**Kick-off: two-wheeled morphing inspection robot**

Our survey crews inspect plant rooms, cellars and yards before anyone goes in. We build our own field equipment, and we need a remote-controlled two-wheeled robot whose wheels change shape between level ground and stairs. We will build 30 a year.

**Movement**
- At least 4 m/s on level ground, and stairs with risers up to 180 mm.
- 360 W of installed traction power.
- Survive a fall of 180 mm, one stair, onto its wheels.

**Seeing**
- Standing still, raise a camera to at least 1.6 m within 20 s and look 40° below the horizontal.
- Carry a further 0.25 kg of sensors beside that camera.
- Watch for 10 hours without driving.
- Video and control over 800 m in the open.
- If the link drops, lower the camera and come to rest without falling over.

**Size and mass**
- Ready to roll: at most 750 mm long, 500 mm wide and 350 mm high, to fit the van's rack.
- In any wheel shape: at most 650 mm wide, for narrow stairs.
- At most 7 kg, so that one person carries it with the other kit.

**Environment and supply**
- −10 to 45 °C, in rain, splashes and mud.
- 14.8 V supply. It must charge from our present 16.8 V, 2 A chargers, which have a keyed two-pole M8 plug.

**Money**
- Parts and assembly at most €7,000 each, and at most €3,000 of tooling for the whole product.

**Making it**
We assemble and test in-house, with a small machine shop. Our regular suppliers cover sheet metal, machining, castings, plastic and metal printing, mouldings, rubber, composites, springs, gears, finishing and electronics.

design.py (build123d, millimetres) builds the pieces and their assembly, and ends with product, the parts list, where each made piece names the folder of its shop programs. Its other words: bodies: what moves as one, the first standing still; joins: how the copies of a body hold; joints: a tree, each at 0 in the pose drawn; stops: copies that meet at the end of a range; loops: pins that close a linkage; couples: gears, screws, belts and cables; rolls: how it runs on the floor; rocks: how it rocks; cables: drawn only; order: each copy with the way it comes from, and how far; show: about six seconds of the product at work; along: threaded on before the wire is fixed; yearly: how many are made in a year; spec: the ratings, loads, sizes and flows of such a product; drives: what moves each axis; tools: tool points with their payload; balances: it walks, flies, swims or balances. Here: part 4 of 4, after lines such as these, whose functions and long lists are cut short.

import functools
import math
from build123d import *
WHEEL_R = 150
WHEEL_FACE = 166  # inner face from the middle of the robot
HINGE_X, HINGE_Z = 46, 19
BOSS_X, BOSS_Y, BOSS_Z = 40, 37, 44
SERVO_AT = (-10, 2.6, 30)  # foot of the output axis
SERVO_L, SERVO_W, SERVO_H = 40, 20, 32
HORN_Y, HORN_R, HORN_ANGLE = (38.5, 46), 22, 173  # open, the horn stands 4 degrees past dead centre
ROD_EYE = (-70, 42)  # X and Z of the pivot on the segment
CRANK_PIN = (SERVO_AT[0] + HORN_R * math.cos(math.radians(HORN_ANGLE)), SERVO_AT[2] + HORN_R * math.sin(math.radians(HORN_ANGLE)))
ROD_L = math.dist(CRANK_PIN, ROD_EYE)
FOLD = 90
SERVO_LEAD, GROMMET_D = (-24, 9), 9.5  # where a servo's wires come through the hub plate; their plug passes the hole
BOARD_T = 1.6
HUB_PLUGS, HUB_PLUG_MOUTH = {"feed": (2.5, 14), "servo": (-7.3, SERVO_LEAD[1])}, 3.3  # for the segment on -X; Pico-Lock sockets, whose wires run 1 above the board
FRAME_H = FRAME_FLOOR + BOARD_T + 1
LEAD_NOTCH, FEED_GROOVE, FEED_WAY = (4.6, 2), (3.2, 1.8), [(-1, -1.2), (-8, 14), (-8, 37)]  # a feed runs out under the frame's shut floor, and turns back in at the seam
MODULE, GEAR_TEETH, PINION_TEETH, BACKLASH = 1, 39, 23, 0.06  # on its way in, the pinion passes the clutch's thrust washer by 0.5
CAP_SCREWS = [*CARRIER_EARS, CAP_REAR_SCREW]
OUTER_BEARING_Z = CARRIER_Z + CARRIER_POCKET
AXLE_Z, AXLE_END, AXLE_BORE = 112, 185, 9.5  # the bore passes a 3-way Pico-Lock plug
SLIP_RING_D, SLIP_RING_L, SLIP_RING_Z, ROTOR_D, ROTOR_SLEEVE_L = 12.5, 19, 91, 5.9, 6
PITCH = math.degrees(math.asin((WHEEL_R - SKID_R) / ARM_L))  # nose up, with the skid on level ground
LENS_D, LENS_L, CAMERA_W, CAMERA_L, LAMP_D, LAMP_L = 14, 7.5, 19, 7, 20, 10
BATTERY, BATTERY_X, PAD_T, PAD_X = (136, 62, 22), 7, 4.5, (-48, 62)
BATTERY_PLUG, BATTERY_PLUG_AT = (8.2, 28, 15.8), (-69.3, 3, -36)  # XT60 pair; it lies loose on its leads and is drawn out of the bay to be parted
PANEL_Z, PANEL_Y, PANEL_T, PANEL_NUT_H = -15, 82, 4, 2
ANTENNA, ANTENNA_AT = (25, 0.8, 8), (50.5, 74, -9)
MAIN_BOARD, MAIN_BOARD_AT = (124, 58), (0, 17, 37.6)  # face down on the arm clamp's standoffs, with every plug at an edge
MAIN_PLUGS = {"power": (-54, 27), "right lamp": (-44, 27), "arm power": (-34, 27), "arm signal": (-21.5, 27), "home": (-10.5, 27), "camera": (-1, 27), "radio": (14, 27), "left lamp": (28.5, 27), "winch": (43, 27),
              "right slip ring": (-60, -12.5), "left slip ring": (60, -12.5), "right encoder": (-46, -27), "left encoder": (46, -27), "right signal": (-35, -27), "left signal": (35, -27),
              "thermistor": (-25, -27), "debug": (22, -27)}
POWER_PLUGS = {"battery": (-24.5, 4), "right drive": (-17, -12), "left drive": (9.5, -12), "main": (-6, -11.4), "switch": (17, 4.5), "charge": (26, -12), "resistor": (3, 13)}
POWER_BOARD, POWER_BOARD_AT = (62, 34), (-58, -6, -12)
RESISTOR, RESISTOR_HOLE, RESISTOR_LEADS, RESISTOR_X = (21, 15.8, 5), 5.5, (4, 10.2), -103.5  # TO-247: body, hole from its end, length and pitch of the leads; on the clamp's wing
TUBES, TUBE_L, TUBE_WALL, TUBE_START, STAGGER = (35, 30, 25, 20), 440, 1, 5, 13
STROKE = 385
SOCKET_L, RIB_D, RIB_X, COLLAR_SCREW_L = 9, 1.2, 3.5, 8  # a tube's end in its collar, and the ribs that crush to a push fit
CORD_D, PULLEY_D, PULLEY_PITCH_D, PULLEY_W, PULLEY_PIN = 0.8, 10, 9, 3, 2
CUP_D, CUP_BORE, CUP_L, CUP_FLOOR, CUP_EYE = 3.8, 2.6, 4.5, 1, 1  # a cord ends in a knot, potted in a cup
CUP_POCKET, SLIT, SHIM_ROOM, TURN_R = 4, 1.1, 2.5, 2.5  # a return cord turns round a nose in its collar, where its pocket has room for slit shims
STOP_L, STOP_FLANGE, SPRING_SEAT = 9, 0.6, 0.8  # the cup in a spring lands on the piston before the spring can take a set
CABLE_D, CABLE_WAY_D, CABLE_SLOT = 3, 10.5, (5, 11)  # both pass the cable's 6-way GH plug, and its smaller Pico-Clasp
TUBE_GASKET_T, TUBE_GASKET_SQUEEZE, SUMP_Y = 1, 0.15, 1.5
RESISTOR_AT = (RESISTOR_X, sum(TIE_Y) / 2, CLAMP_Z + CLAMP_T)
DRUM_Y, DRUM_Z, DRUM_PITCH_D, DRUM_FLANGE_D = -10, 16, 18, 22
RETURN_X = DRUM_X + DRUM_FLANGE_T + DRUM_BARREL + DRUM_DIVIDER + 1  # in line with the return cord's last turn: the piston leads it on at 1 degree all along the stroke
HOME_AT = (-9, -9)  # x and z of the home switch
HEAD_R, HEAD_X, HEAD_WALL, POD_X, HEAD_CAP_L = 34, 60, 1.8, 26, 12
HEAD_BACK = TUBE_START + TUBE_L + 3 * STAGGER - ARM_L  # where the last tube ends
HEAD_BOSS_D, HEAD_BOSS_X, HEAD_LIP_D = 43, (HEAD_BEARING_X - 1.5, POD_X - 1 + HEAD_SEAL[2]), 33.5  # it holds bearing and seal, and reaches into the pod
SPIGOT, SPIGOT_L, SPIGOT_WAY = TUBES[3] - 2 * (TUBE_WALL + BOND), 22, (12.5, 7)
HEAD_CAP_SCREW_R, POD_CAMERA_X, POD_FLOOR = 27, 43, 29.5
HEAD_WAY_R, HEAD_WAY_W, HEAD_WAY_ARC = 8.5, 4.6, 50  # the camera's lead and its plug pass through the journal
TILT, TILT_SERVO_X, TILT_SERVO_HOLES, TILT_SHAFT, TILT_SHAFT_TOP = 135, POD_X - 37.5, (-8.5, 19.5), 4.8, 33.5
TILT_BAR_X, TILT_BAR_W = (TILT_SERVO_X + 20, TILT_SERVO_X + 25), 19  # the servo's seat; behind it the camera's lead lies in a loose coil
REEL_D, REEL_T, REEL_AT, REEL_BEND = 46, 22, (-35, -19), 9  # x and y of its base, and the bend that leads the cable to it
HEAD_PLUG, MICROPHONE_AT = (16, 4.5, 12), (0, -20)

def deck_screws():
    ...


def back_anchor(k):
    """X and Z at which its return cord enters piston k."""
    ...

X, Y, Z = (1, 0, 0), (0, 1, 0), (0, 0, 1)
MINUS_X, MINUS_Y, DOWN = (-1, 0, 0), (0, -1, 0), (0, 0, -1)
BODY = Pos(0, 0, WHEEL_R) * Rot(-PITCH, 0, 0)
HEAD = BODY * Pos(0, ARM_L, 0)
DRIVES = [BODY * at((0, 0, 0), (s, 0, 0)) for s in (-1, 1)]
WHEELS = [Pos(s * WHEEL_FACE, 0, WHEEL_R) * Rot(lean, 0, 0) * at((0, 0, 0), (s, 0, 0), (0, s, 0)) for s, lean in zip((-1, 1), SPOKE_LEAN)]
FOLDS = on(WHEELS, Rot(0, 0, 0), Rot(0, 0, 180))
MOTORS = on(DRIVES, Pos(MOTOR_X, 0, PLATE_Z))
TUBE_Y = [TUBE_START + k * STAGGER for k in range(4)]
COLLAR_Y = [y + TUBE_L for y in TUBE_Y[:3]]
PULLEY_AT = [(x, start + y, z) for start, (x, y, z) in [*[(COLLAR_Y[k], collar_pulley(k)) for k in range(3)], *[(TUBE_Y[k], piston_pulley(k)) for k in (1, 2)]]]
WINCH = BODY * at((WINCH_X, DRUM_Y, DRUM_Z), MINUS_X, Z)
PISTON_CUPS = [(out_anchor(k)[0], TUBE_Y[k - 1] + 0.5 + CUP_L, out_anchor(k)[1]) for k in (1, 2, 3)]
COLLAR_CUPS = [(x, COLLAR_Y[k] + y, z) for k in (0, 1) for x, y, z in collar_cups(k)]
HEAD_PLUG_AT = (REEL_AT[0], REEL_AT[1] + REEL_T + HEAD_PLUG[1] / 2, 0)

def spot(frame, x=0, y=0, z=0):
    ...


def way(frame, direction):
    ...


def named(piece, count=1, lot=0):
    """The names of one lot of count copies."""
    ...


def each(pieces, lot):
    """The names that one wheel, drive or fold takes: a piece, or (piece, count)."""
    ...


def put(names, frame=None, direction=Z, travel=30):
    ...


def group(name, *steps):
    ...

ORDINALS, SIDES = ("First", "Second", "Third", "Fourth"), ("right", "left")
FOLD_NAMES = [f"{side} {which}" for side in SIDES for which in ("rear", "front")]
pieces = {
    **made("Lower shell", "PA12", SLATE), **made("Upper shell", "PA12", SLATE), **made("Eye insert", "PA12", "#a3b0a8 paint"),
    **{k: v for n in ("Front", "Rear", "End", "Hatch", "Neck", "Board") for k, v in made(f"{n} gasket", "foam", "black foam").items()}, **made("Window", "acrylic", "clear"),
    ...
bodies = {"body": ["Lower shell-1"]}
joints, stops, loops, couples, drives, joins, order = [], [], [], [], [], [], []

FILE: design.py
# Wheel drives: 0.26 N m at the motor, through 12:1 and 39:23 at 0.82, gives 4.3 N m and 319 rpm, for the minutes of a climb; level ground asks 0.4 N m.
# Gears and clutch run in one grease. Two faces at a radius of 13.1, 3700 N and a friction of 0.11 slip at 10.7 N m; the nut is set on the bench to a measured 10 to 11.
for n, side in enumerate(SIDES):
    d, k, washers = DRIVES[n], n + 1, named("Clutch friction washer", 2, n)
    turning = ["Axle", "Gear", "Gear bush", ("Clutch friction washer", 2), "Clutch thrust washer", "Clutch disc spring", "Clutch nut", "Wheel bearing inner ring", "Plate bearing inner ring", "Encoder magnet",
               "Slip ring rotor", "Rotor sleeve", "Hub", "Hub washer", "Hub nut, thread lock", "Spoke back", "Spoke", ("Spoke screw", 12), ("Wave washer", 2), ("Short wheel screw", 2),
               ("Long wheel screw, thread lock", 2), "Hub plate", ("Grommet", 2), "Board frame", "Hub board", ("Frame screw", 2), ("Board gasket", 2), "Board cap", ("Hub board screw, thread lock", 4),
               ("Shoe", 2), ("Tread", 2), ("Shoe screw", 2), ("Fold servo", 2), ("Servo screw", 8), ("Hinge pin", 4), ("Rod seat", 2)]
    bodies[f"{side} wheel"] = each(turning, n)
    bodies[f"{side} pinion"] = each(["Wheel gearmotor shaft", "Pinion", "Pinion key", "Pinion set screw, thread lock", "Pinion bearing inner ring"], n)
    joints += [{"name": f"{side} wheel", "type": "hinge", "on": "body", "moves": f"{side} wheel", "at": spot(d, z=OUTER_BEARING_Z), "axis": X},
               {"name": f"{side} pinion", "type": "hinge", "on": "body", "moves": f"{side} pinion", "at": spot(MOTORS[n]), "axis": X}]
    couples.append({"follows": f"{side} pinion", "drive": f"{side} wheel", "ratio": -GEAR_TEETH / PINION_TEETH, "between": [f"Pinion-{k}", f"Gear-{k}"]})
    drives.append({"joint": f"{side} wheel", "by": [f"Wheel gearmotor-{k}", f"Wheel gearmotor shaft-{k}"], "rated": 4, "peak": 8, "speed": 1910})
    joins += [[f"{a}-{k}", f"{b}-{k}", how] for a, b, how in (
        ("Wheel bearing outer ring", "Bearing carrier", "press"), ("Wheel bearing inner ring", "Axle", "press"), ("Plate bearing inner ring", "Axle", "press"), ("Plate bearing outer ring", "Motor plate", "press"),
        ("Shaft seal", "Bearing carrier", "press"), ("Encoder magnet", "Axle", "glue"), ("Axle encoder", "Slip ring bracket", "glue"), ("Slip ring", "Slip ring bracket", "glue"),
        ("Pinion bearing outer ring", "Bearing carrier", "press"), ("Pinion bearing inner ring", "Wheel gearmotor shaft", "press"), ("Gear bush", "Gear", "press"),
        ("Rotor sleeve", "Slip ring rotor", "press"), ("Rotor sleeve", "Axle", "press"))]
    joins += [[pin, f"Bearing carrier-{k}", "press"] for pin in named("Carrier dowel", 2, n)]
    order += [
        group(f"{side} gear", put(f"Gear-{k}"), put(f"Gear bush-{k}", d, Z, 10)),
        group(f"{side} axle", put(f"Axle-{k}"),
              *[put(name, d, DOWN, 35) for name in (washers[0], f"@{side} gear", washers[1], f"Clutch thrust washer-{k}", f"Clutch disc spring-{k}", f"Clutch nut-{k}")]),
        group(f"{side} motor", put(f"Motor plate-{k}"), put(each(["Plate bearing outer ring", "Plate bearing inner ring"], n), d, Z, 10), put(each(["Wheel gearmotor", "Wheel gearmotor shaft"], n), d, DOWN),
              put(named("Motor screw, thread lock", 4, n), d, Z, 35), put(f"Pinion key-{k}", d, X, 5), put(f"Pinion-{k}", d, Z, 25), put(f"Pinion set screw, thread lock-{k}", d, Y, 12)),
        group(f"{side} slip ring", put(f"Slip ring bracket-{k}"), put(each(["Slip ring", "Slip ring rotor"], n), d, DOWN), put(f"Rotor sleeve-{k}", d, Z, 10), put(f"Axle encoder-{k}", d, Z, 12)),
        group(f"{side} drive", put(f"Bearing carrier-{k}"), put(each(["Wheel bearing outer ring", "Wheel bearing inner ring"], n), d, DOWN, 35), put(named("Carrier dowel", 2, n), d, DOWN, 12),
              put(each(["Pinion bearing outer ring", "Pinion bearing inner ring"], n), d, DOWN, 30),
              put(f"@{side} axle", d, DOWN, 65), put(f"Shaft seal-{k}", d, Z), put(f"@{side} motor", d, DOWN), put(named("Plate screw, thread lock", 3, n), d, DOWN, 20), put(f"Encoder magnet-{k}", d, DOWN, 10),
              put(f"@{side} slip ring", d, DOWN, 15), put(named("Bracket screw, thread lock", 2, n), d, DOWN, 12)),
    ]

# Folds: each servo swings its horn over the top, and the rod draws the segment through 90 degrees, at 1.5:1 or more. Open, the rod lies past dead centre on its seat.
# A knock of 240 N on the rim, outward, puts 1.5 kN in the rod, and 20 MPa on the fork's cheeks and behind the seat. Segment and spoke have then taken up 5 J, a wheel's share of the drop.
HINGE = Vector(-HINGE_X, HINGE_Z)
FOLDED_EYE = HINGE + (Vector(ROD_EYE) - HINGE).rotate(Axis.Z, -FOLD) - Vector(SERVO_AT[0], SERVO_AT[2])
HORN_SWING = round(HORN_ANGLE - math.degrees(math.atan2(FOLDED_EYE.Y, FOLDED_EYE.X) - math.acos((HORN_R ** 2 + FOLDED_EYE.length ** 2 - ROD_L ** 2) / (2 * HORN_R * FOLDED_EYE.length))))
for n, name in enumerate(FOLD_NAMES):
    f, k, wheel = FOLDS[n], n + 1, f"{SIDES[n // 2]} wheel"
    axis = way(f, Y)
    bodies[f"{name} horn"] = each(["Fold servo output", "Horn", "Horn screw, thread lock", "Pivot sleeve", "Crank screw, thread lock"], n)
    bodies[f"{name} rod"] = [f"Rod-{k}"]
    bodies[f"{name} segment"] = each(["Segment", "Segment cover", ("Segment screw", 5), ("Hinge bush", 2), "Fork pin", "Fork cross pin"], n)
    joints += [{"name": f"{name} fold", "type": "hinge", "on": wheel, "moves": f"{name} segment", "at": spot(f, -HINGE_X, 0, HINGE_Z), "axis": axis},
               {"name": f"{name} horn", "type": "hinge", "on": wheel, "moves": f"{name} horn", "at": spot(f, SERVO_AT[0], HORN_Y[0], SERVO_AT[2]), "axis": axis, "range": [0, HORN_SWING]},
               {"name": f"{name} rod", "type": "hinge", "on": f"{name} horn", "moves": f"{name} rod", "at": spot(f, CRANK_PIN[0], HORN_Y[1] + 3, CRANK_PIN[1]), "axis": axis}]
    loops.append({"between": [f"{name} rod", f"{name} segment"], "at": spot(f, ROD_EYE[0], HORN_Y[1] + 3, ROD_EYE[1]), "axis": axis})
    stops.append({"joint": f"{name} horn", "at": 0, "between": [f"Rod-{k}", f"Rod seat-{k}"]})
    drives.append({"joint": f"{name} horn", "by": [f"Fold servo-{k}", f"Fold servo output-{k}"], "rated": 1.4, "peak": 3.2, "speed": 190})
    joins += [[f"Tread-{k}", f"Shoe-{k}", "glue"], [f"Fork pin-{k}", f"Segment-{k}", "press"], [f"Fork cross pin-{k}", f"Segment-{k}", "press"],
              [f"Horn-{k}", f"Fold servo output-{k}", "press"], [f"Rod seat-{k}", f"Spoke-{n // 2 + 1}", "glue"]]
    joins += [[bush, f"Segment-{k}", "press"] for bush in named("Hinge bush", 2, n)] + [[pin, f"Spoke-{n // 2 + 1}", "press"] for pin in named("Hinge pin", 2, n)]
    bushes = named("Hinge bush", 2, n)
    order += [group(f"{name} shoe", put(f"Shoe-{k}"), put(f"Tread-{k}", f, Z, 50)), group(f"{name} rod", put(f"Rod-{k}"), put(f"Pivot sleeve-{k}", f, MINUS_Y, 8)),
              group(f"{name} segment", put(f"Segment-{k}"), put(bushes[0], f, Y, 40), put(bushes[1], f, MINUS_Y, 40),
                    put(f"Segment cover-{k}", f, DOWN, 10), put(named("Segment screw", 5, n), f, DOWN, 15))]

for n, side in enumerate(SIDES):
    w, k, first, then = WHEELS[n], n + 1, [], []
    for m in (2 * n, 2 * n + 1):
        f, j, pins = FOLDS[m], m + 1, named("Hinge pin", 2, m)
        first += [put(each(["Fold servo", "Fold servo output"], m), f, Z, 40), put(named("Servo screw", 4, m), f, Y, 15), put(f"Horn-{j}", f, Y, 8), put(f"Horn screw, thread lock-{j}", f, Y, 12)]
        then += [put(f"@{FOLD_NAMES[m]} segment", f, MINUS_X, 20), put(pins[0], f, Y, 45), put(pins[1], f, MINUS_Y, 45),
                 put(f"Rod seat-{j}", f, Z, 30), put(f"@{FOLD_NAMES[m]} rod", f, Z, 25), put(f"Fork pin-{j}", f, Y, 27), put(f"Fork cross pin-{j}", f, Z, 12), put(f"Crank screw, thread lock-{j}", f, Y, 14)]
    shoes = [step for m in (2 * n, 2 * n + 1) for step in (put(f"@{FOLD_NAMES[m]} shoe", FOLDS[m], Y), put(f"Shoe screw-{m + 1}", w, DOWN))]
    order.append(group(f"{side} wheel", put(f"Spoke back-{k}"), *first, put(f"Spoke-{k}", w, Z, 50), put(named("Spoke screw", 12, n), w, DOWN, 15), *then, *shoes))

# Arm: the drum draws the second tube, and each tube's cords draw the next by the same stroke. A spring keeps each loop taut, and the winch's brake holds the arm without power.
# Upright, the stages, payload and reel ask 28 N of the drum's cord, and wipers, guides and pulleys about 15 N more
STAGES = [f"{n.lower()} tube" for n in ORDINALS[1:]]
bodies["drum"] = ["Winch gearmotor shaft-1", "Drum-1", "Drum pin-1", "Drum set screw, thread lock-1"]
bodies[STAGES[0]] = ["Second tube-1", "First piston-1", "Second collar-1", "Second wiper-1", "Home magnet-1", "Pulley-2", "Pulley pin-2", "Pulley-4", "Pulley pin-4", *named("Collar screw", 2, 1)]
bodies[STAGES[1]] = ["Third tube-1", "Second piston-1", "Third collar-1", "Third wiper-1", "Pulley-3", "Pulley pin-3", "Pulley-5", "Pulley pin-5", *named("Collar screw", 2, 2)]
bodies[STAGES[2]] = ["Fourth tube-1", "Third piston-1", "Head housing-1", "Cable reel-1", "Head plug-1", "Speaker cap-1", "Speaker-1", "Microphone-1", "Tilt bearing outer ring-1", "Tilt seal-1", "Tilt servo-1", "Skid-1",
                     *each([("Head cap screw", 2), ("Tilt servo screw", 2), ("Skid screw", 2)], 0)]
for k, stage in enumerate(STAGES):
    bodies[stage] += each(["Cord spring", "Cord stop", "Cord cup"], k)
COLLAR_ENDS = [("Cord cup-4", "Cord cup-5"), ("Cord cup-6", "Cord cup-7")]
bodies[STAGES[0]] += COLLAR_ENDS[1]
bodies["camera pod"] = ["Camera pod-1", "Pod cap-1", "Camera-2", "Window-4", "Tilt bearing inner ring-1", "Tilt servo output-1", "Tilt coupling-1", "Pod screw, thread lock-1", *named("Head cap screw", 2, 1), *named("Mount insert", 4)]
SLIDES = ["extend", "extend third", "extend fourth"]
joints += [{"name": name, "type": "slide", "on": parent, "moves": stage, "at": spot(BODY, y=y + STAGGER), "axis": way(BODY, Y), "range": [0, STROKE]} for name, parent, stage, y in zip(SLIDES, ["body", *STAGES], STAGES, TUBE_Y)]
joints += [{"name": "drum", "type": "hinge", "on": "body", "moves": "drum", "at": spot(WINCH), "axis": X},
           {"name": "tilt", "type": "hinge", "on": STAGES[2], "moves": "camera pod", "at": spot(HEAD, POD_X), "axis": X, "range": [-TILT, TILT]}]
couples += [{"follows": "drum", "drive": "extend", "ratio": 360 / (math.pi * DRUM_PITCH_D), "cable": True},
            {"follows": SLIDES[1], "drive": "extend", "ratio": 1, "cable": True},
            {"follows": SLIDES[2], "drive": SLIDES[1], "ratio": 1, "cable": True}]
drives += [{"joint": "extend", "by": ["Winch gearmotor-1", "Winch gearmotor shaft-1"], "rated": 80, "peak": 130, "speed": 25, "brake": True},
           {"joint": "tilt", "by": ["Tilt servo-1", "Tilt servo output-1"], "rated": 0.2, "peak": 0.45, "speed": 60}]
stops += [{"joint": name, "at": value, "between": pair} for k, name in enumerate(SLIDES) for value, pair in (
    (0, [f"{ORDINALS[k]} collar-1", f"{ORDINALS[k + 1]} collar-1" if k < 2 else "Head housing-1"]), (STROKE, [f"{ORDINALS[k]} collar-1", f"{ORDINALS[k]} piston-1"]))]
PULLEY_HOLDERS = ["First collar-1", "Second collar-1", "Third collar-1", "First piston-1", "Second piston-1"]
joins += [[f"Pulley pin-{k + 1}", holder, "glue"] for k, holder in enumerate(PULLEY_HOLDERS)]
joins += [[f"{ORDINALS[k]} piston-1", f"{ORDINALS[k + 1]} tube-1", "glue"] for k in range(3)]
joins += [[f"{n} wiper-1", f"{n} collar-1", "glue"] for n in ORDINALS[:3]]
joins += [["Tilt bearing inner ring-1", "Camera pod-1", "press"], ["Tilt seal-1", "Head housing-1", "press"], ["Tilt coupling-1", "Tilt servo output-1", "press"]]
joins += [[name, "Arm clamp-1", "press"] for name in named("Standoff", 4)]

BONDED = {"Lower shell-1": [*named("Front gasket", 2), *named("Rear gasket", 2), *named("Antenna", 2), "Home switch-1", "Tube gasket-1"], "Hatch-1": ["Hatch gasket-1", *named("Battery pad", 2), "Vent-1"],
          "End cap-1": ["End gasket-1"], "End cap-2": ["End gasket-2"], "Eye insert-1": [*named("Window", 3), "Camera-1", *named("Lamp", 2)], "Tail cover-1": ["Neck gasket-1", "Stop label-1"],
          "First tube-1": ["Tail cover-1", *named("Arm cheek", 2)],
          "First piston-1": ["Home magnet-1"], "Drum-1": ["Drum pin-1"], "Head housing-1": ["Fourth tube-1", "Cable reel-1", "Tilt bearing outer ring-1"], "Cable reel-1": ["Head plug-1"],
          "Speaker cap-1": ["Speaker-1", "Microphone-1"], "Camera pod-1": ["Camera-2", "Window-4", "Tilt coupling-1"]}
joins += [[name, holder, "glue"] for holder, names in BONDED.items() for name in names]

INSERTS = {"Upper shell-1": named("Shell insert", 6), "Lower shell-1": named("Hatch insert", 6) + named("Clamp insert", 4), "Pod cap-1": named("Mount insert", 4)}
joins += [[name, holder, "press"] for holder, names in INSERTS.items() for name in names]

for k, holder in enumerate(PULLEY_HOLDERS):
    pulley = {"put": [f"Pulley-{k + 1}"], "path": [way(BODY, (0, 0, -16)), way(BODY, (0, 20, 0))] if k < 3 else [way(BODY, (0, -20, 0))]}
    lip = [put(f"{ORDINALS[k]} wiper-1", BODY, Y, 5)] if k < 3 else []
    ends = [put(COLLAR_ENDS[k][0], BODY, MINUS_Y, 15), put(COLLAR_ENDS[k][1], BODY, DOWN, 12)] if k < 2 else []
    order.append(group(holder[:-2].lower(), put(holder), pulley, put(f"Pulley pin-{k + 1}", BODY, X if PULLEY_AT[k][0] > 0 or k == 2 else MINUS_X, 30), *ends, *lip))

# Each stage takes its cords on the bench, and draws them in with it
nesting = []
for k, stage in enumerate(STAGES):
    side, screws = math.copysign(1, back_anchor(k + 1)[0]), named("Collar screw", 2, k)
    order.append(group(f"{stage} spring", put(f"Cord spring-{k + 1}"), put(f"Cord stop-{k + 1}", BODY, Y, 10)))
    order.append(group(stage, put(f"{ORDINALS[k + 1]} tube-1"), put(f"@{ORDINALS[k].lower()} piston" if k < 2 else "Third piston-1", BODY, MINUS_Y, 20),
                       {"put": [f"@{stage} spring"], "path": [way(BODY, (0, SPRING_SEAT + 0.15, 0)), way(BODY, (15 * side, 0, 0))]}, put(f"Cord cup-{k + 1}", BODY, MINUS_Y, 8),
                       *[put("Home magnet-1", BODY, MINUS_Y, 8)] * (k == 0)))
    nesting += [put(f"@{stage}", BODY, Y, 460), put(f"@{ORDINALS[k].lower()} collar", BODY, Y, 60), put(screws[0], BODY, MINUS_X, 15), put(screws[1], BODY, X, 15)]

# The arm is built and rigged on the bench, and the body is wired with its lid off
order += [
    group("pod", put("Camera pod-1"), {"put": ["Camera-2"], "path": [way(HEAD, (0, -9, 0)), way(HEAD, (40, 0, 0))]}, put("Window-4", HEAD, Y, 10)),
    group("speaker cap", put("Speaker cap-1"), put(["Speaker-1", "Microphone-1"], HEAD, X, 15)),
    group("pod cap", put("Pod cap-1"), put(named("Mount insert", 4), HEAD, X, 10)),
    group("reel", put("Cable reel-1"), put("Head plug-1", HEAD, Y, 8)),

    group("head", put("Head housing-1"), put(["Tilt bearing outer ring-1", "Tilt bearing inner ring-1"], HEAD, X, 15), put("Tilt seal-1", HEAD, X, 8),
          put(["Tilt servo-1", "Tilt servo output-1"], HEAD, MINUS_X, 90), put(named("Tilt servo screw", 2), HEAD, MINUS_X, 80), put("Tilt coupling-1", HEAD, X, 15), put("@reel", HEAD, MINUS_X, 60),
          put("@pod", HEAD, X, 15), put("Pod screw, thread lock-1", HEAD, X, 50), put("@pod cap", HEAD, X, 10), put(named("Head cap screw", 2, 1), HEAD, X, 20),
          put("@speaker cap", HEAD, MINUS_X, 10), put(named("Head cap screw", 2), HEAD, MINUS_X, 20), put("Skid-1", HEAD, DOWN), put(named("Skid screw", 2), HEAD, DOWN, 25)),
    group("tail cover", put("Tail cover-1"), put("Neck gasket-1", BODY, MINUS_Y, 5), put("Stop label-1", BODY, MINUS_X, 10)),
    group("arm", put("First tube-1"), put("Arm cheek-1", BODY, MINUS_X, 10), put("Arm cheek-2", BODY, X, 10), put("@tail cover", BODY, Y, 350), *nesting, put("@head", BODY, Y, 60)),
    group("chassis", put("Arm clamp-1"), put(named("Standoff", 4), BODY, DOWN, 25), put("@right drive", BODY, MINUS_X, 100), put("Tie screw, thread lock-1", BODY, X, 25),
          put("@left drive", BODY, X, 100), put("Tie screw, thread lock-2", BODY, MINUS_X, 25), put("Brake resistor-1", BODY, Z, 15), put("Resistor screw, thread lock-1", BODY, Z, 12)),
    group("eye", put("Eye insert-1"), put(named("Window", 3), BODY, MINUS_Y, 12), put(["Camera-1", "Lamp-1", "Lamp-2"], BODY, Y, 12)),
    group("lid", put("Upper shell-1"), put(named("Shell insert", 6), BODY, DOWN, 10)),
    group("hatch", put("Hatch-1"), put(["Hatch gasket-1", *named("Battery pad", 2), "Vent-1"], BODY, Z, 10)),
    put("Lower shell-1"), put(named("Hatch insert", 6), BODY, DOWN, 10), put(named("Clamp insert", 4), BODY, Z, 10), put(named("Antenna", 2), BODY, Z, 20), put("Tube gasket-1", BODY, Z, 40),
    {"put": ["Switch nut-1", "Socket nut-1"], "path": [way(BODY, (0, -16, 0)), way(BODY, (0, 0, 30))]}, put(["Main switch-1", "Charge socket-1"], BODY, Y),
    put(named("Motor controller", 2), BODY, Z, 50), put(named("Controller screw", 4), BODY, Z, 50),
    put(["Power board-1", "Radio-1", "Home switch-1"], BODY, Z, 50), put(named("Deck screw", len(deck_screws())), BODY, Z, 50), put("@eye", BODY, Z, 40), put(named("Eye screw", 2), BODY, Z, 40),
    {"put": ["Winch gearmotor-1", "Winch gearmotor shaft-1"], "path": [way(BODY, (22, 0, 0)), way(BODY, (0, 0, 30))]}, put(named("Winch screw, thread lock", 2), BODY, MINUS_X, 10),
    {"put": ["Drum-1"], "path": [way(BODY, (-14.7, 0, 0)), way(BODY, (0, 0, 25))]}, put("Drum pin-1", BODY, MINUS_X, 32), put("Drum set screw, thread lock-1", BODY, Z, 15),
    {"put": ["@arm"], "path": [way(BODY, (0, 2, 0)), way(BODY, (0, 0, 60))]}, put("@chassis", BODY, Z, 65), put(named("Clamp screw, thread lock", 4), BODY, Z, 15),
    put("Main board-1", BODY, Z, 20), put(named("Main board screw, thread lock", 4), BODY, Z, 15),
    put(named("Front gasket", 2) + named("Rear gasket", 2), BODY, Z, 10), put("@lid", BODY, Z, 50), put(named("Shell screw, thread lock", 6), BODY, DOWN, 50),
]

# The hub board takes its four plugs before it goes into the frame. Its leads are laid across the frame's gasket in silicone grease, and the cap's gasket shuts on them; both gaskets are self-adhesive
for n, side in enumerate(SIDES):
    w, k, gaskets = WHEELS[n], n + 1, named("Board gasket", 2, n)
    joins += [[gaskets[0], f"Board frame-{k}", "glue"], [gaskets[1], f"Board cap-{k}", "glue"]]
    order += [group(f"{side} hub plate", put(f"Hub plate-{k}"), put(named("Grommet", 2, n), w, Z, 6)),
              group(f"{side} board frame", put(f"Board frame-{k}"), put(gaskets[0], w, Z, 6)), group(f"{side} board cap", put(f"Board cap-{k}"), put(gaskets[1], w, DOWN, 6)),
              group(f"{side} end cap", put(f"End cap-{k}"), put(f"End gasket-{k}", w, DOWN, 5)),
              put(named("Cap spacer", 3, n), w, Z, 10), put(f"@{side} end cap", w, Z), put(named("End cap screw, thread lock", len(CAP_SCREWS), n), w, Z),
              put(f"Hub-{k}", w, Z, 25), put(f"Hub washer-{k}", w, Z, 12), put(f"Hub nut, thread lock-{k}", w, Z, 12),
              put(f"@{side} wheel", w, Z), put(named("Wave washer", 2, n), w, Z, 55), put(named("Short wheel screw", 2, n), w, Z, 55), put(f"@{side} hub plate", w, Z, 10),
              put(named("Long wheel screw, thread lock", 2, n), w, Z, 50), put(f"@{side} board frame", w, Z, 10), put(f"Hub board-{k}", w, Z, 10), put(named("Frame screw", 2, n), w, Z, 12),
              put(f"@{side} board cap", w, Z, 10), put(named("Hub board screw, thread lock", 4, n), w, Z, 15)]
order += [put("Battery-1", BODY, DOWN), put("Battery plug-1", BODY, DOWN), put("@hatch", BODY, DOWN, 10), put(named("Hatch screw", 6), BODY, DOWN, 12)]


RED, DARK, CORD = "red plastic", "black rubber", "white plastic"
CARRIERS = ["body", *STAGES]


def lead(d, finish, *stretches, bend=None):
    """A cable through corners that it rounds; each stretch is (body, frame, corners...)."""
    corners = [(body, Vector(spot(frame, *p))) for body, frame, *points in stretches for p in points]
    ways = [(b - a).normalized() for (_, a), (_, b) in zip(corners, corners[1:])]
    through = [(*corners[0], ways[0])]
    for (body, p), come, go in zip(corners[1:], ways, ways[1:]):
        setback = (bend or 3.3 * d) * math.tan(math.radians(come.get_angle(go)) / 2)
        for point, heading in ((p - come * setback, come), (p + go * setback, go)):
            if (point - through[-1][1]).dot(heading) > 0.3:
                through.append((body, point, heading))
    through.append((*corners[-1], ways[-1]))
    return {"d": d, "finish": finish, "through": [[body, [round(v, 2) for v in p], [round(v, 4) for v in heading]] for body, p, heading in through]}


def harness(d, finish, *corners):
    return lead(d, finish, ("body", BODY, *corners))


def pair(d, *corners, body="body", frame=BODY):
    """A red and a black lead side by side."""
    return [lead(d, finish, (body, frame, *[[v + s * 0.36 * d for v in p] for p in corners])) for s, finish in ((1, RED), (-1, DARK))]


def main_plug(name):
    """Where a lead meets its plug on the main board."""
    x, y = MAIN_PLUGS[name]
    return (MAIN_BOARD_AT[0] + x, MAIN_BOARD_AT[1] - y, MAIN_BOARD_AT[2] - BOARD_T - 2)


def to_edge(name, y=-24):
    """The last two corners of a lead that enters the main board's front or rear edge."""
    x, _, z = main_plug(name)
    return (x, y, z), main_plug(name)


def power_plug(name, height=1):
    x, y = POWER_PLUGS[name]
    return (POWER_BOARD_AT[0] + x, POWER_BOARD_AT[1] + y, POWER_BOARD_AT[2] + BOARD_T + height)


# Rails: 14.8 V from the battery through its 30 A plug, and the 25 A fuse and MOSFET switch of the power board: up to 10 A to each motor controller, and 8 A through a 10 A fuse
#   to the main board. The controller holds the sum to 24 A. The charge socket takes only the 16.8 V 2 A charger, and feeds the battery through a 3 A fuse and a diode.
#   From the main board: 14.8 V, 1.5 A for each fold servo; 6 V, 1.5 A for tilt servo and lamps; 5 V, 0.5 A for cameras and microphone; 3.3 V, 0.3 A for controller, encoders and home switch.
# Wheel motors, their encoders and thermistors: the two motor controllers, commanded by the main board. Axle encoders, home switch, battery thermistor: main board inputs.
# Fold servos: a resettable fuse for each wheel, three 2 A ways of the slip ring for each servo, hollow axle, hub board with a fuse for each. Winch motor, encoder and brake: the main board's bridge and brake switch.
# Tilt servo, head camera, speaker, microphone: resettable fuses, the arm's cable with a return for each, its reel, head plug. Video and sound pass over the main board to the radio.
# Plugs: the body camera and the arm's signals have Pico-Clasp plugs, which enter no GH socket, and the brake resistor's XT30 is of the other gender than the drives'.
# Braking: what a cold, hot or full battery refuses, the power board's chopper puts into the brake resistor, on at 17.5 V and off at 17.3 V. That takes 170 W; a stop from 5 m/s
#   at the wheels' grip gives 150 W at first and 51 J in all, a long descent 13 W. The clamp's wing leads the heat to the motor plate.
# Heat: cruising loses 20 W. Motor plates, carriers and end caps lead it out to the wheels' draught, and the thermistors of windings and battery cut the torque back before 120 and 55 C.
# Stop: the main switch turns the MOSFET off and cuts all drives, and the winch's brake closes. If the link is lost or the battery runs low, the robot halts within 0.5 s,
#   goes on balancing, draws the arm in and lays it down; only then do the drives let go.
plug_x, plug_y, plug_z = BATTERY_PLUG_AT
plug_front, plug_rear = plug_y - BATTERY_PLUG[1] / 2, plug_y + BATTERY_PLUG[1] / 2
cables = [
    *pair(3, (BATTERY_X - BATTERY[0] / 2, 30, -31), (plug_x - 1.5, 30, -33), (plug_x, plug_rear, plug_z)),
    *pair(3, (plug_x, plug_front, -32), (plug_x, -28, -30), (plug_x, -28, 20), power_plug("battery", 30), power_plug("battery")),
    harness(1, DARK, (plug_x + 3, plug_front, -29), (plug_x + 3, -24.5, -26), (-62, -25, 24), (-30, 10, 24), (-30, 54, 24), *to_edge("thermistor", 54)),
    *pair(2.5, power_plug("right drive"), power_plug("right drive", 22), (-94, -14, 12), (-94, -13, -10), (-94, -2, -23)),
    *pair(2.5, power_plug("left drive"), power_plug("left drive", 17), (-17, -12, 6), (-15, -16.5, -12), (20, -16.5, -12), (32, -17, -15.5), (94, -17, -15.5), (94, -2, -23)),
    *pair(2.2, power_plug("main"), power_plug("main", 24), (main_plug("power")[0], -28, 20), *to_edge("power", -28)),
    *pair(1.1, (-76, 64, PANEL_Z), (-76, 55, PANEL_Z), (-29.3, 55, PANEL_Z), (-29.3, 14, 6), power_plug("switch", 17), power_plug("switch")),
    *pair(1.4, (76, 69, PANEL_Z), (76, 55, PANEL_Z), (29.3, 55, PANEL_Z), (29.3, 8, -17.5), (27, -1, -17.5), (27, -21, -17.5), (18, -21, -12.5), (-20, -21, -12.5), (-22, -14, 5),
          power_plug("charge", 17), power_plug("charge")),
    harness(1.2, DARK, (42, 2, -6), (42, 9, -6), (29.3, 9, -6), (29.3, 66, -9), (40, 66, -9), (40, ANTENNA_AT[1] - ANTENNA[1], -9)),
    harness(1.2, DARK, (36, -18, -6), (29, -18, -6), (28, -24, -12.5), (-23, -24, -12.5), (-24, -6, -6), (-29.3, 5, -6), (-29.3, 66, -9), (-40, 66, -9), (-40, ANTENNA_AT[1] - ANTENNA[1], -9)),
    *pair(1.8, (64, -22, -6), (64, -31, -6), (64, -29, 26), *to_edge("radio", -28)),
    *pair(1.6, (85, DRUM_Y - 9, DRUM_Z), (85, -27, DRUM_Z), (77, -24, 33), *to_edge("winch")),
    harness(1.6, DARK, (0, -23.5, CAMERA_W / 2), *to_edge("camera", -23.5)),
    harness(1.4, DARK, (HOME_AT[0], SUMP_Y - 7, HOME_AT[1]), (HOME_AT[0], -12, HOME_AT[1]), (-13, -22, 0), *to_edge("home", -22)),
]
for s, colour in ((-1, DARK), (1, RED)):
    x, y, z = power_plug("resistor")
    tip = Vector(RESISTOR_AT) + Vector(RESISTOR[0] - RESISTOR_HOLE + RESISTOR_LEADS[0], s * RESISTOR_LEADS[1] / 2, RESISTOR[2] / 2)
    cables.append(harness(2, colour, (x + 2.5 * s, y, z), (x + 2.5 * s, y, 6), (-76 + s, -5, 12), (-76 + s, -5, tip.Z), (-76 + s, tip.Y, tip.Z), tuple(tip)))
for s, side in zip((-1, 1), SIDES):
    ring_plug = main_plug(f"{side} slip ring")
    cables += [
        *[harness(1.8, colour, (s * 98, 16 + dy, -23), (s * 84, 15.5 + dy, -16.5), (s * 48, 15.5 + dy, -16.5), (s * 36, 19.9 + dy, -11.5 - dy)) for dy, colour in ((-1.9, RED), (0, DARK), (1.9, "yellow plastic"))],
        harness(1.4, DARK, (s * 98, 10.5, -23), (s * 84, 14.5, -13), (s * 48, 14.5, -13), (s * 36, 16.9, -7.5)),
        harness(1.4, DARK, (s * 91, 9.5, -23), (s * 91, 9.5, -6), (s * 72, 9, 4), (s * 72, 3.4, 12), (s * 72, 3.4, 25), (s * 72, 53, 25), *to_edge(f"{side} signal", 53)),
        harness(1.4, DARK, (s * 113, -15, 0), (s * 113, -24, 0), (s * 107, -20, 26), (s * 92, 20, 31), (s * 80, 56, 24), *to_edge(f"{side} encoder", 56)),
        harness(2.5, DARK, ring_plug, (s * 80, *ring_plug[1:]), (s * 80, 3.2, 30), (s * 80, 3.2, 0), (s * SLIP_RING_Z, 1, 0)),
        *pair(1, (s * 44, -25.7, 11), (s * 44, -25.7, 22), *to_edge(f"{side} lamp", -25.7)),
    ]
for n, fold in enumerate(FOLDS):
    wheel, low, z, (fx, fy) = f"{SIDES[n // 2]} wheel", BOSS_Z + FEED_GROOVE[1] / 2, BOSS_Z + FRAME_H, HUB_PLUGS["feed"]
    feed = (*FEED_WAY[0], AXLE_Z + ROTOR_SLEEVE_L - WHEEL_FACE), *[(x, y, low) for x, y in FEED_WAY], (fx, FEED_WAY[-1][1], z), (fx, fy + HUB_PLUG_MOUTH, z)
    cables.append(lead(1.6, ("#d9c37a plastic", "#c8641e plastic")[n % 2], (wheel, fold, *feed)))
    for k, colour in enumerate(("#5a3418 plastic", "#b4281e plastic", "#e08a28 plastic")):
        x, y = SERVO_LEAD[0], SERVO_LEAD[1] + 1.3 * (k - 1)
        cables.append(lead(1.1, colour, (wheel, fold, (-SERVO_L / 2, y, 30), (x - 0.5, y, 32), (x - 0.5, y, z), (HUB_PLUGS["servo"][0] - HUB_PLUG_MOUTH, y, z))))

# The arm's cable forks to two plugs, is tied down at the first tube's end, and runs straight and taut to the reel, which pays it out
nozzle, fork = HEAD_BACK + 2.5 + REEL_BEND, (-28, -22, 14)
(px, py, _), coil = HEAD_PLUG_AT, (TILT_BAR_X[1] + HEAD_BOSS_X[0]) / 2
cables += [
    lead(CABLE_D, DARK, ("body", BODY, *to_edge("arm power", -27)[::-1], fork, (-28, -18, 0), (0, -18, 0), (0, TUBE_START, 0)),
         (STAGES[2], HEAD, (0, HEAD_BACK - SPIGOT_L, 0), (0, nozzle, 0), (REEL_AT[0] + REEL_D / 2 - 2, nozzle, 0)), bend=REEL_BEND),
    harness(2, DARK, fork, *to_edge("arm signal", -27)),
    *pair(1, (px + 8, py, -3), (TILT_SERVO_X, 4.8, -3), body=STAGES[2], frame=HEAD),
    lead(1.2, DARK, (STAGES[2], HEAD, (px - 8, py, -3), (-HEAD_X - 5, py, -3))),
    lead(1.2, DARK, (STAGES[2], HEAD, (px - 8, py, 3), (px - 13, py, 3), (-54, -MICROPHONE_AT[1], 0), (-HEAD_X - 5, -MICROPHONE_AT[1], 0))),
    lead(1.6, DARK, (STAGES[2], HEAD, (px + 4, py + 2, 3), (px + 4, 21, 3), (coil, 21, 3), (coil, 21, -18), (coil, -16, -18)),
         ("camera pod", HEAD, (coil, -16, HEAD_WAY_R), (coil, 0, HEAD_WAY_R), (POD_CAMERA_X - 4, 0, HEAD_WAY_R), (POD_CAMERA_X, 6, 2), (POD_CAMERA_X, 14.5, 0))),
]

# Cords of braided Vectran, 900 N, which does not creep: out over the collars' pulleys, and back under the pistons'. Each end is a figure-of-eight knot, good for 330 N, in a cup or behind
# an eye of the drum; it is drawn tight at 200 N on a length jig, and potted in epoxy. The loop's tension holds each cup in its pocket. The knots and the turns on the drum are not drawn
turn = PULLEY_PITCH_D / 2
for k, (x, y, z) in enumerate(PULLEY_AT):
    if k < 3:
        _, seat, low = PISTON_CUPS[k]
        anchor = ("drum", BODY, (x, DRUM_Y, z + turn)) if k == 0 else (CARRIERS[k - 1], BODY, (x, COLLAR_Y[k - 1] + CUP_L - 2, z + turn))
        end = (x, TUBE_Y[k + 1] - 1.5, z - turn), (x, seat + 0.8, low), (x, seat - 2, low)
        stretches = anchor, (CARRIERS[k], BODY, (x, y + turn, z + turn), (x, y + turn, z - turn)), (CARRIERS[k + 1], BODY, *end)
        cables.append(lead(CORD_D, CORD, *stretches, bend=turn))
    else:
        (_, seat, low), nose = COLLAR_CUPS[2 * k - 5], COLLAR_Y[k - 3] + SOCKET_L + TURN_R
        anchor = lead(CORD_D, CORD, (CARRIERS[k - 3], BODY, (x, seat - 2, low), (x, nose, low), (x, nose, z - turn), (x, COLLAR_Y[k - 3], z - turn)), bend=TURN_R)
        stretches = (CARRIERS[k - 3], BODY, (x, COLLAR_Y[k - 3], z - turn)), (CARRIERS[k - 2], BODY, (x, y - turn, z - turn), (x, y - turn, z + turn)), (CARRIERS[k - 1], BODY, (x, TUBE_Y[k - 1] - 5, z + turn))
        cables.append({**anchor, "through": anchor["through"] + lead(CORD_D, CORD, *stretches, bend=turn)["through"][1:]})
cables.append(lead(CORD_D, CORD, ("drum", BODY, (RETURN_X, DRUM_Y, DRUM_Z - DRUM_PITCH_D / 2)), (STAGES[0], BODY, (RETURN_X, TUBE_Y[1] - 5, DRUM_Z - DRUM_PITCH_D / 2))))

FOLDED = {f"{name} horn": HORN_SWING for name in FOLD_NAMES}
product = {
    "name": "DraganScout two-wheeled morphing inspection robot",
    "yearly": 30,
    "pieces": pieces,
    "bodies": bodies,
    "joins": joins,
    "joints": joints,
    "stops": stops,
    "loops": loops,
    "couples": couples,
    "drives": drives,
    "tools": [{"on": "Pod cap-1", "at": spot(HEAD, HEAD_X + HEAD_CAP_L, HEAD_R - 1), "payload_kg": 0.25}],
    "balances": True,
    "rolls": {"along": [0, -1, 0], "wheels": [[f"{side} wheel", *named("Tread", 2, n), *named("Segment", 2, n)] for n, side in enumerate(SIDES)]},
    "rocks": {"axis": X, "centre": [0, 0, WHEEL_R], "range": [0, 90 + PITCH]},
    "cables": cables,
    "order": order,
    "show": [{"move": {"roll": 470}, "seconds": 1.2}, {"move": FOLDED, "seconds": 1}, {"move": {name: 0 for name in FOLDED}, "seconds": 0.8},
             {"move": {"rock": 90 + PITCH}, "seconds": 1.2}, {"move": {"extend": STROKE, "tilt": TILT}, "seconds": 2}, {"move": {"tilt": -TILT}, "seconds": 0.8}],
    "spec": {"size": [441, 686, 300], "grams": 5440, "volts": 14.8, "watts": 360,
             "use": "vehicle, outdoor", "celsius": [-10, 45], "drop_mm": 180},  # an estimate: rain, splashes and a fall from one stair; the arm's wipers are not tight under water
}
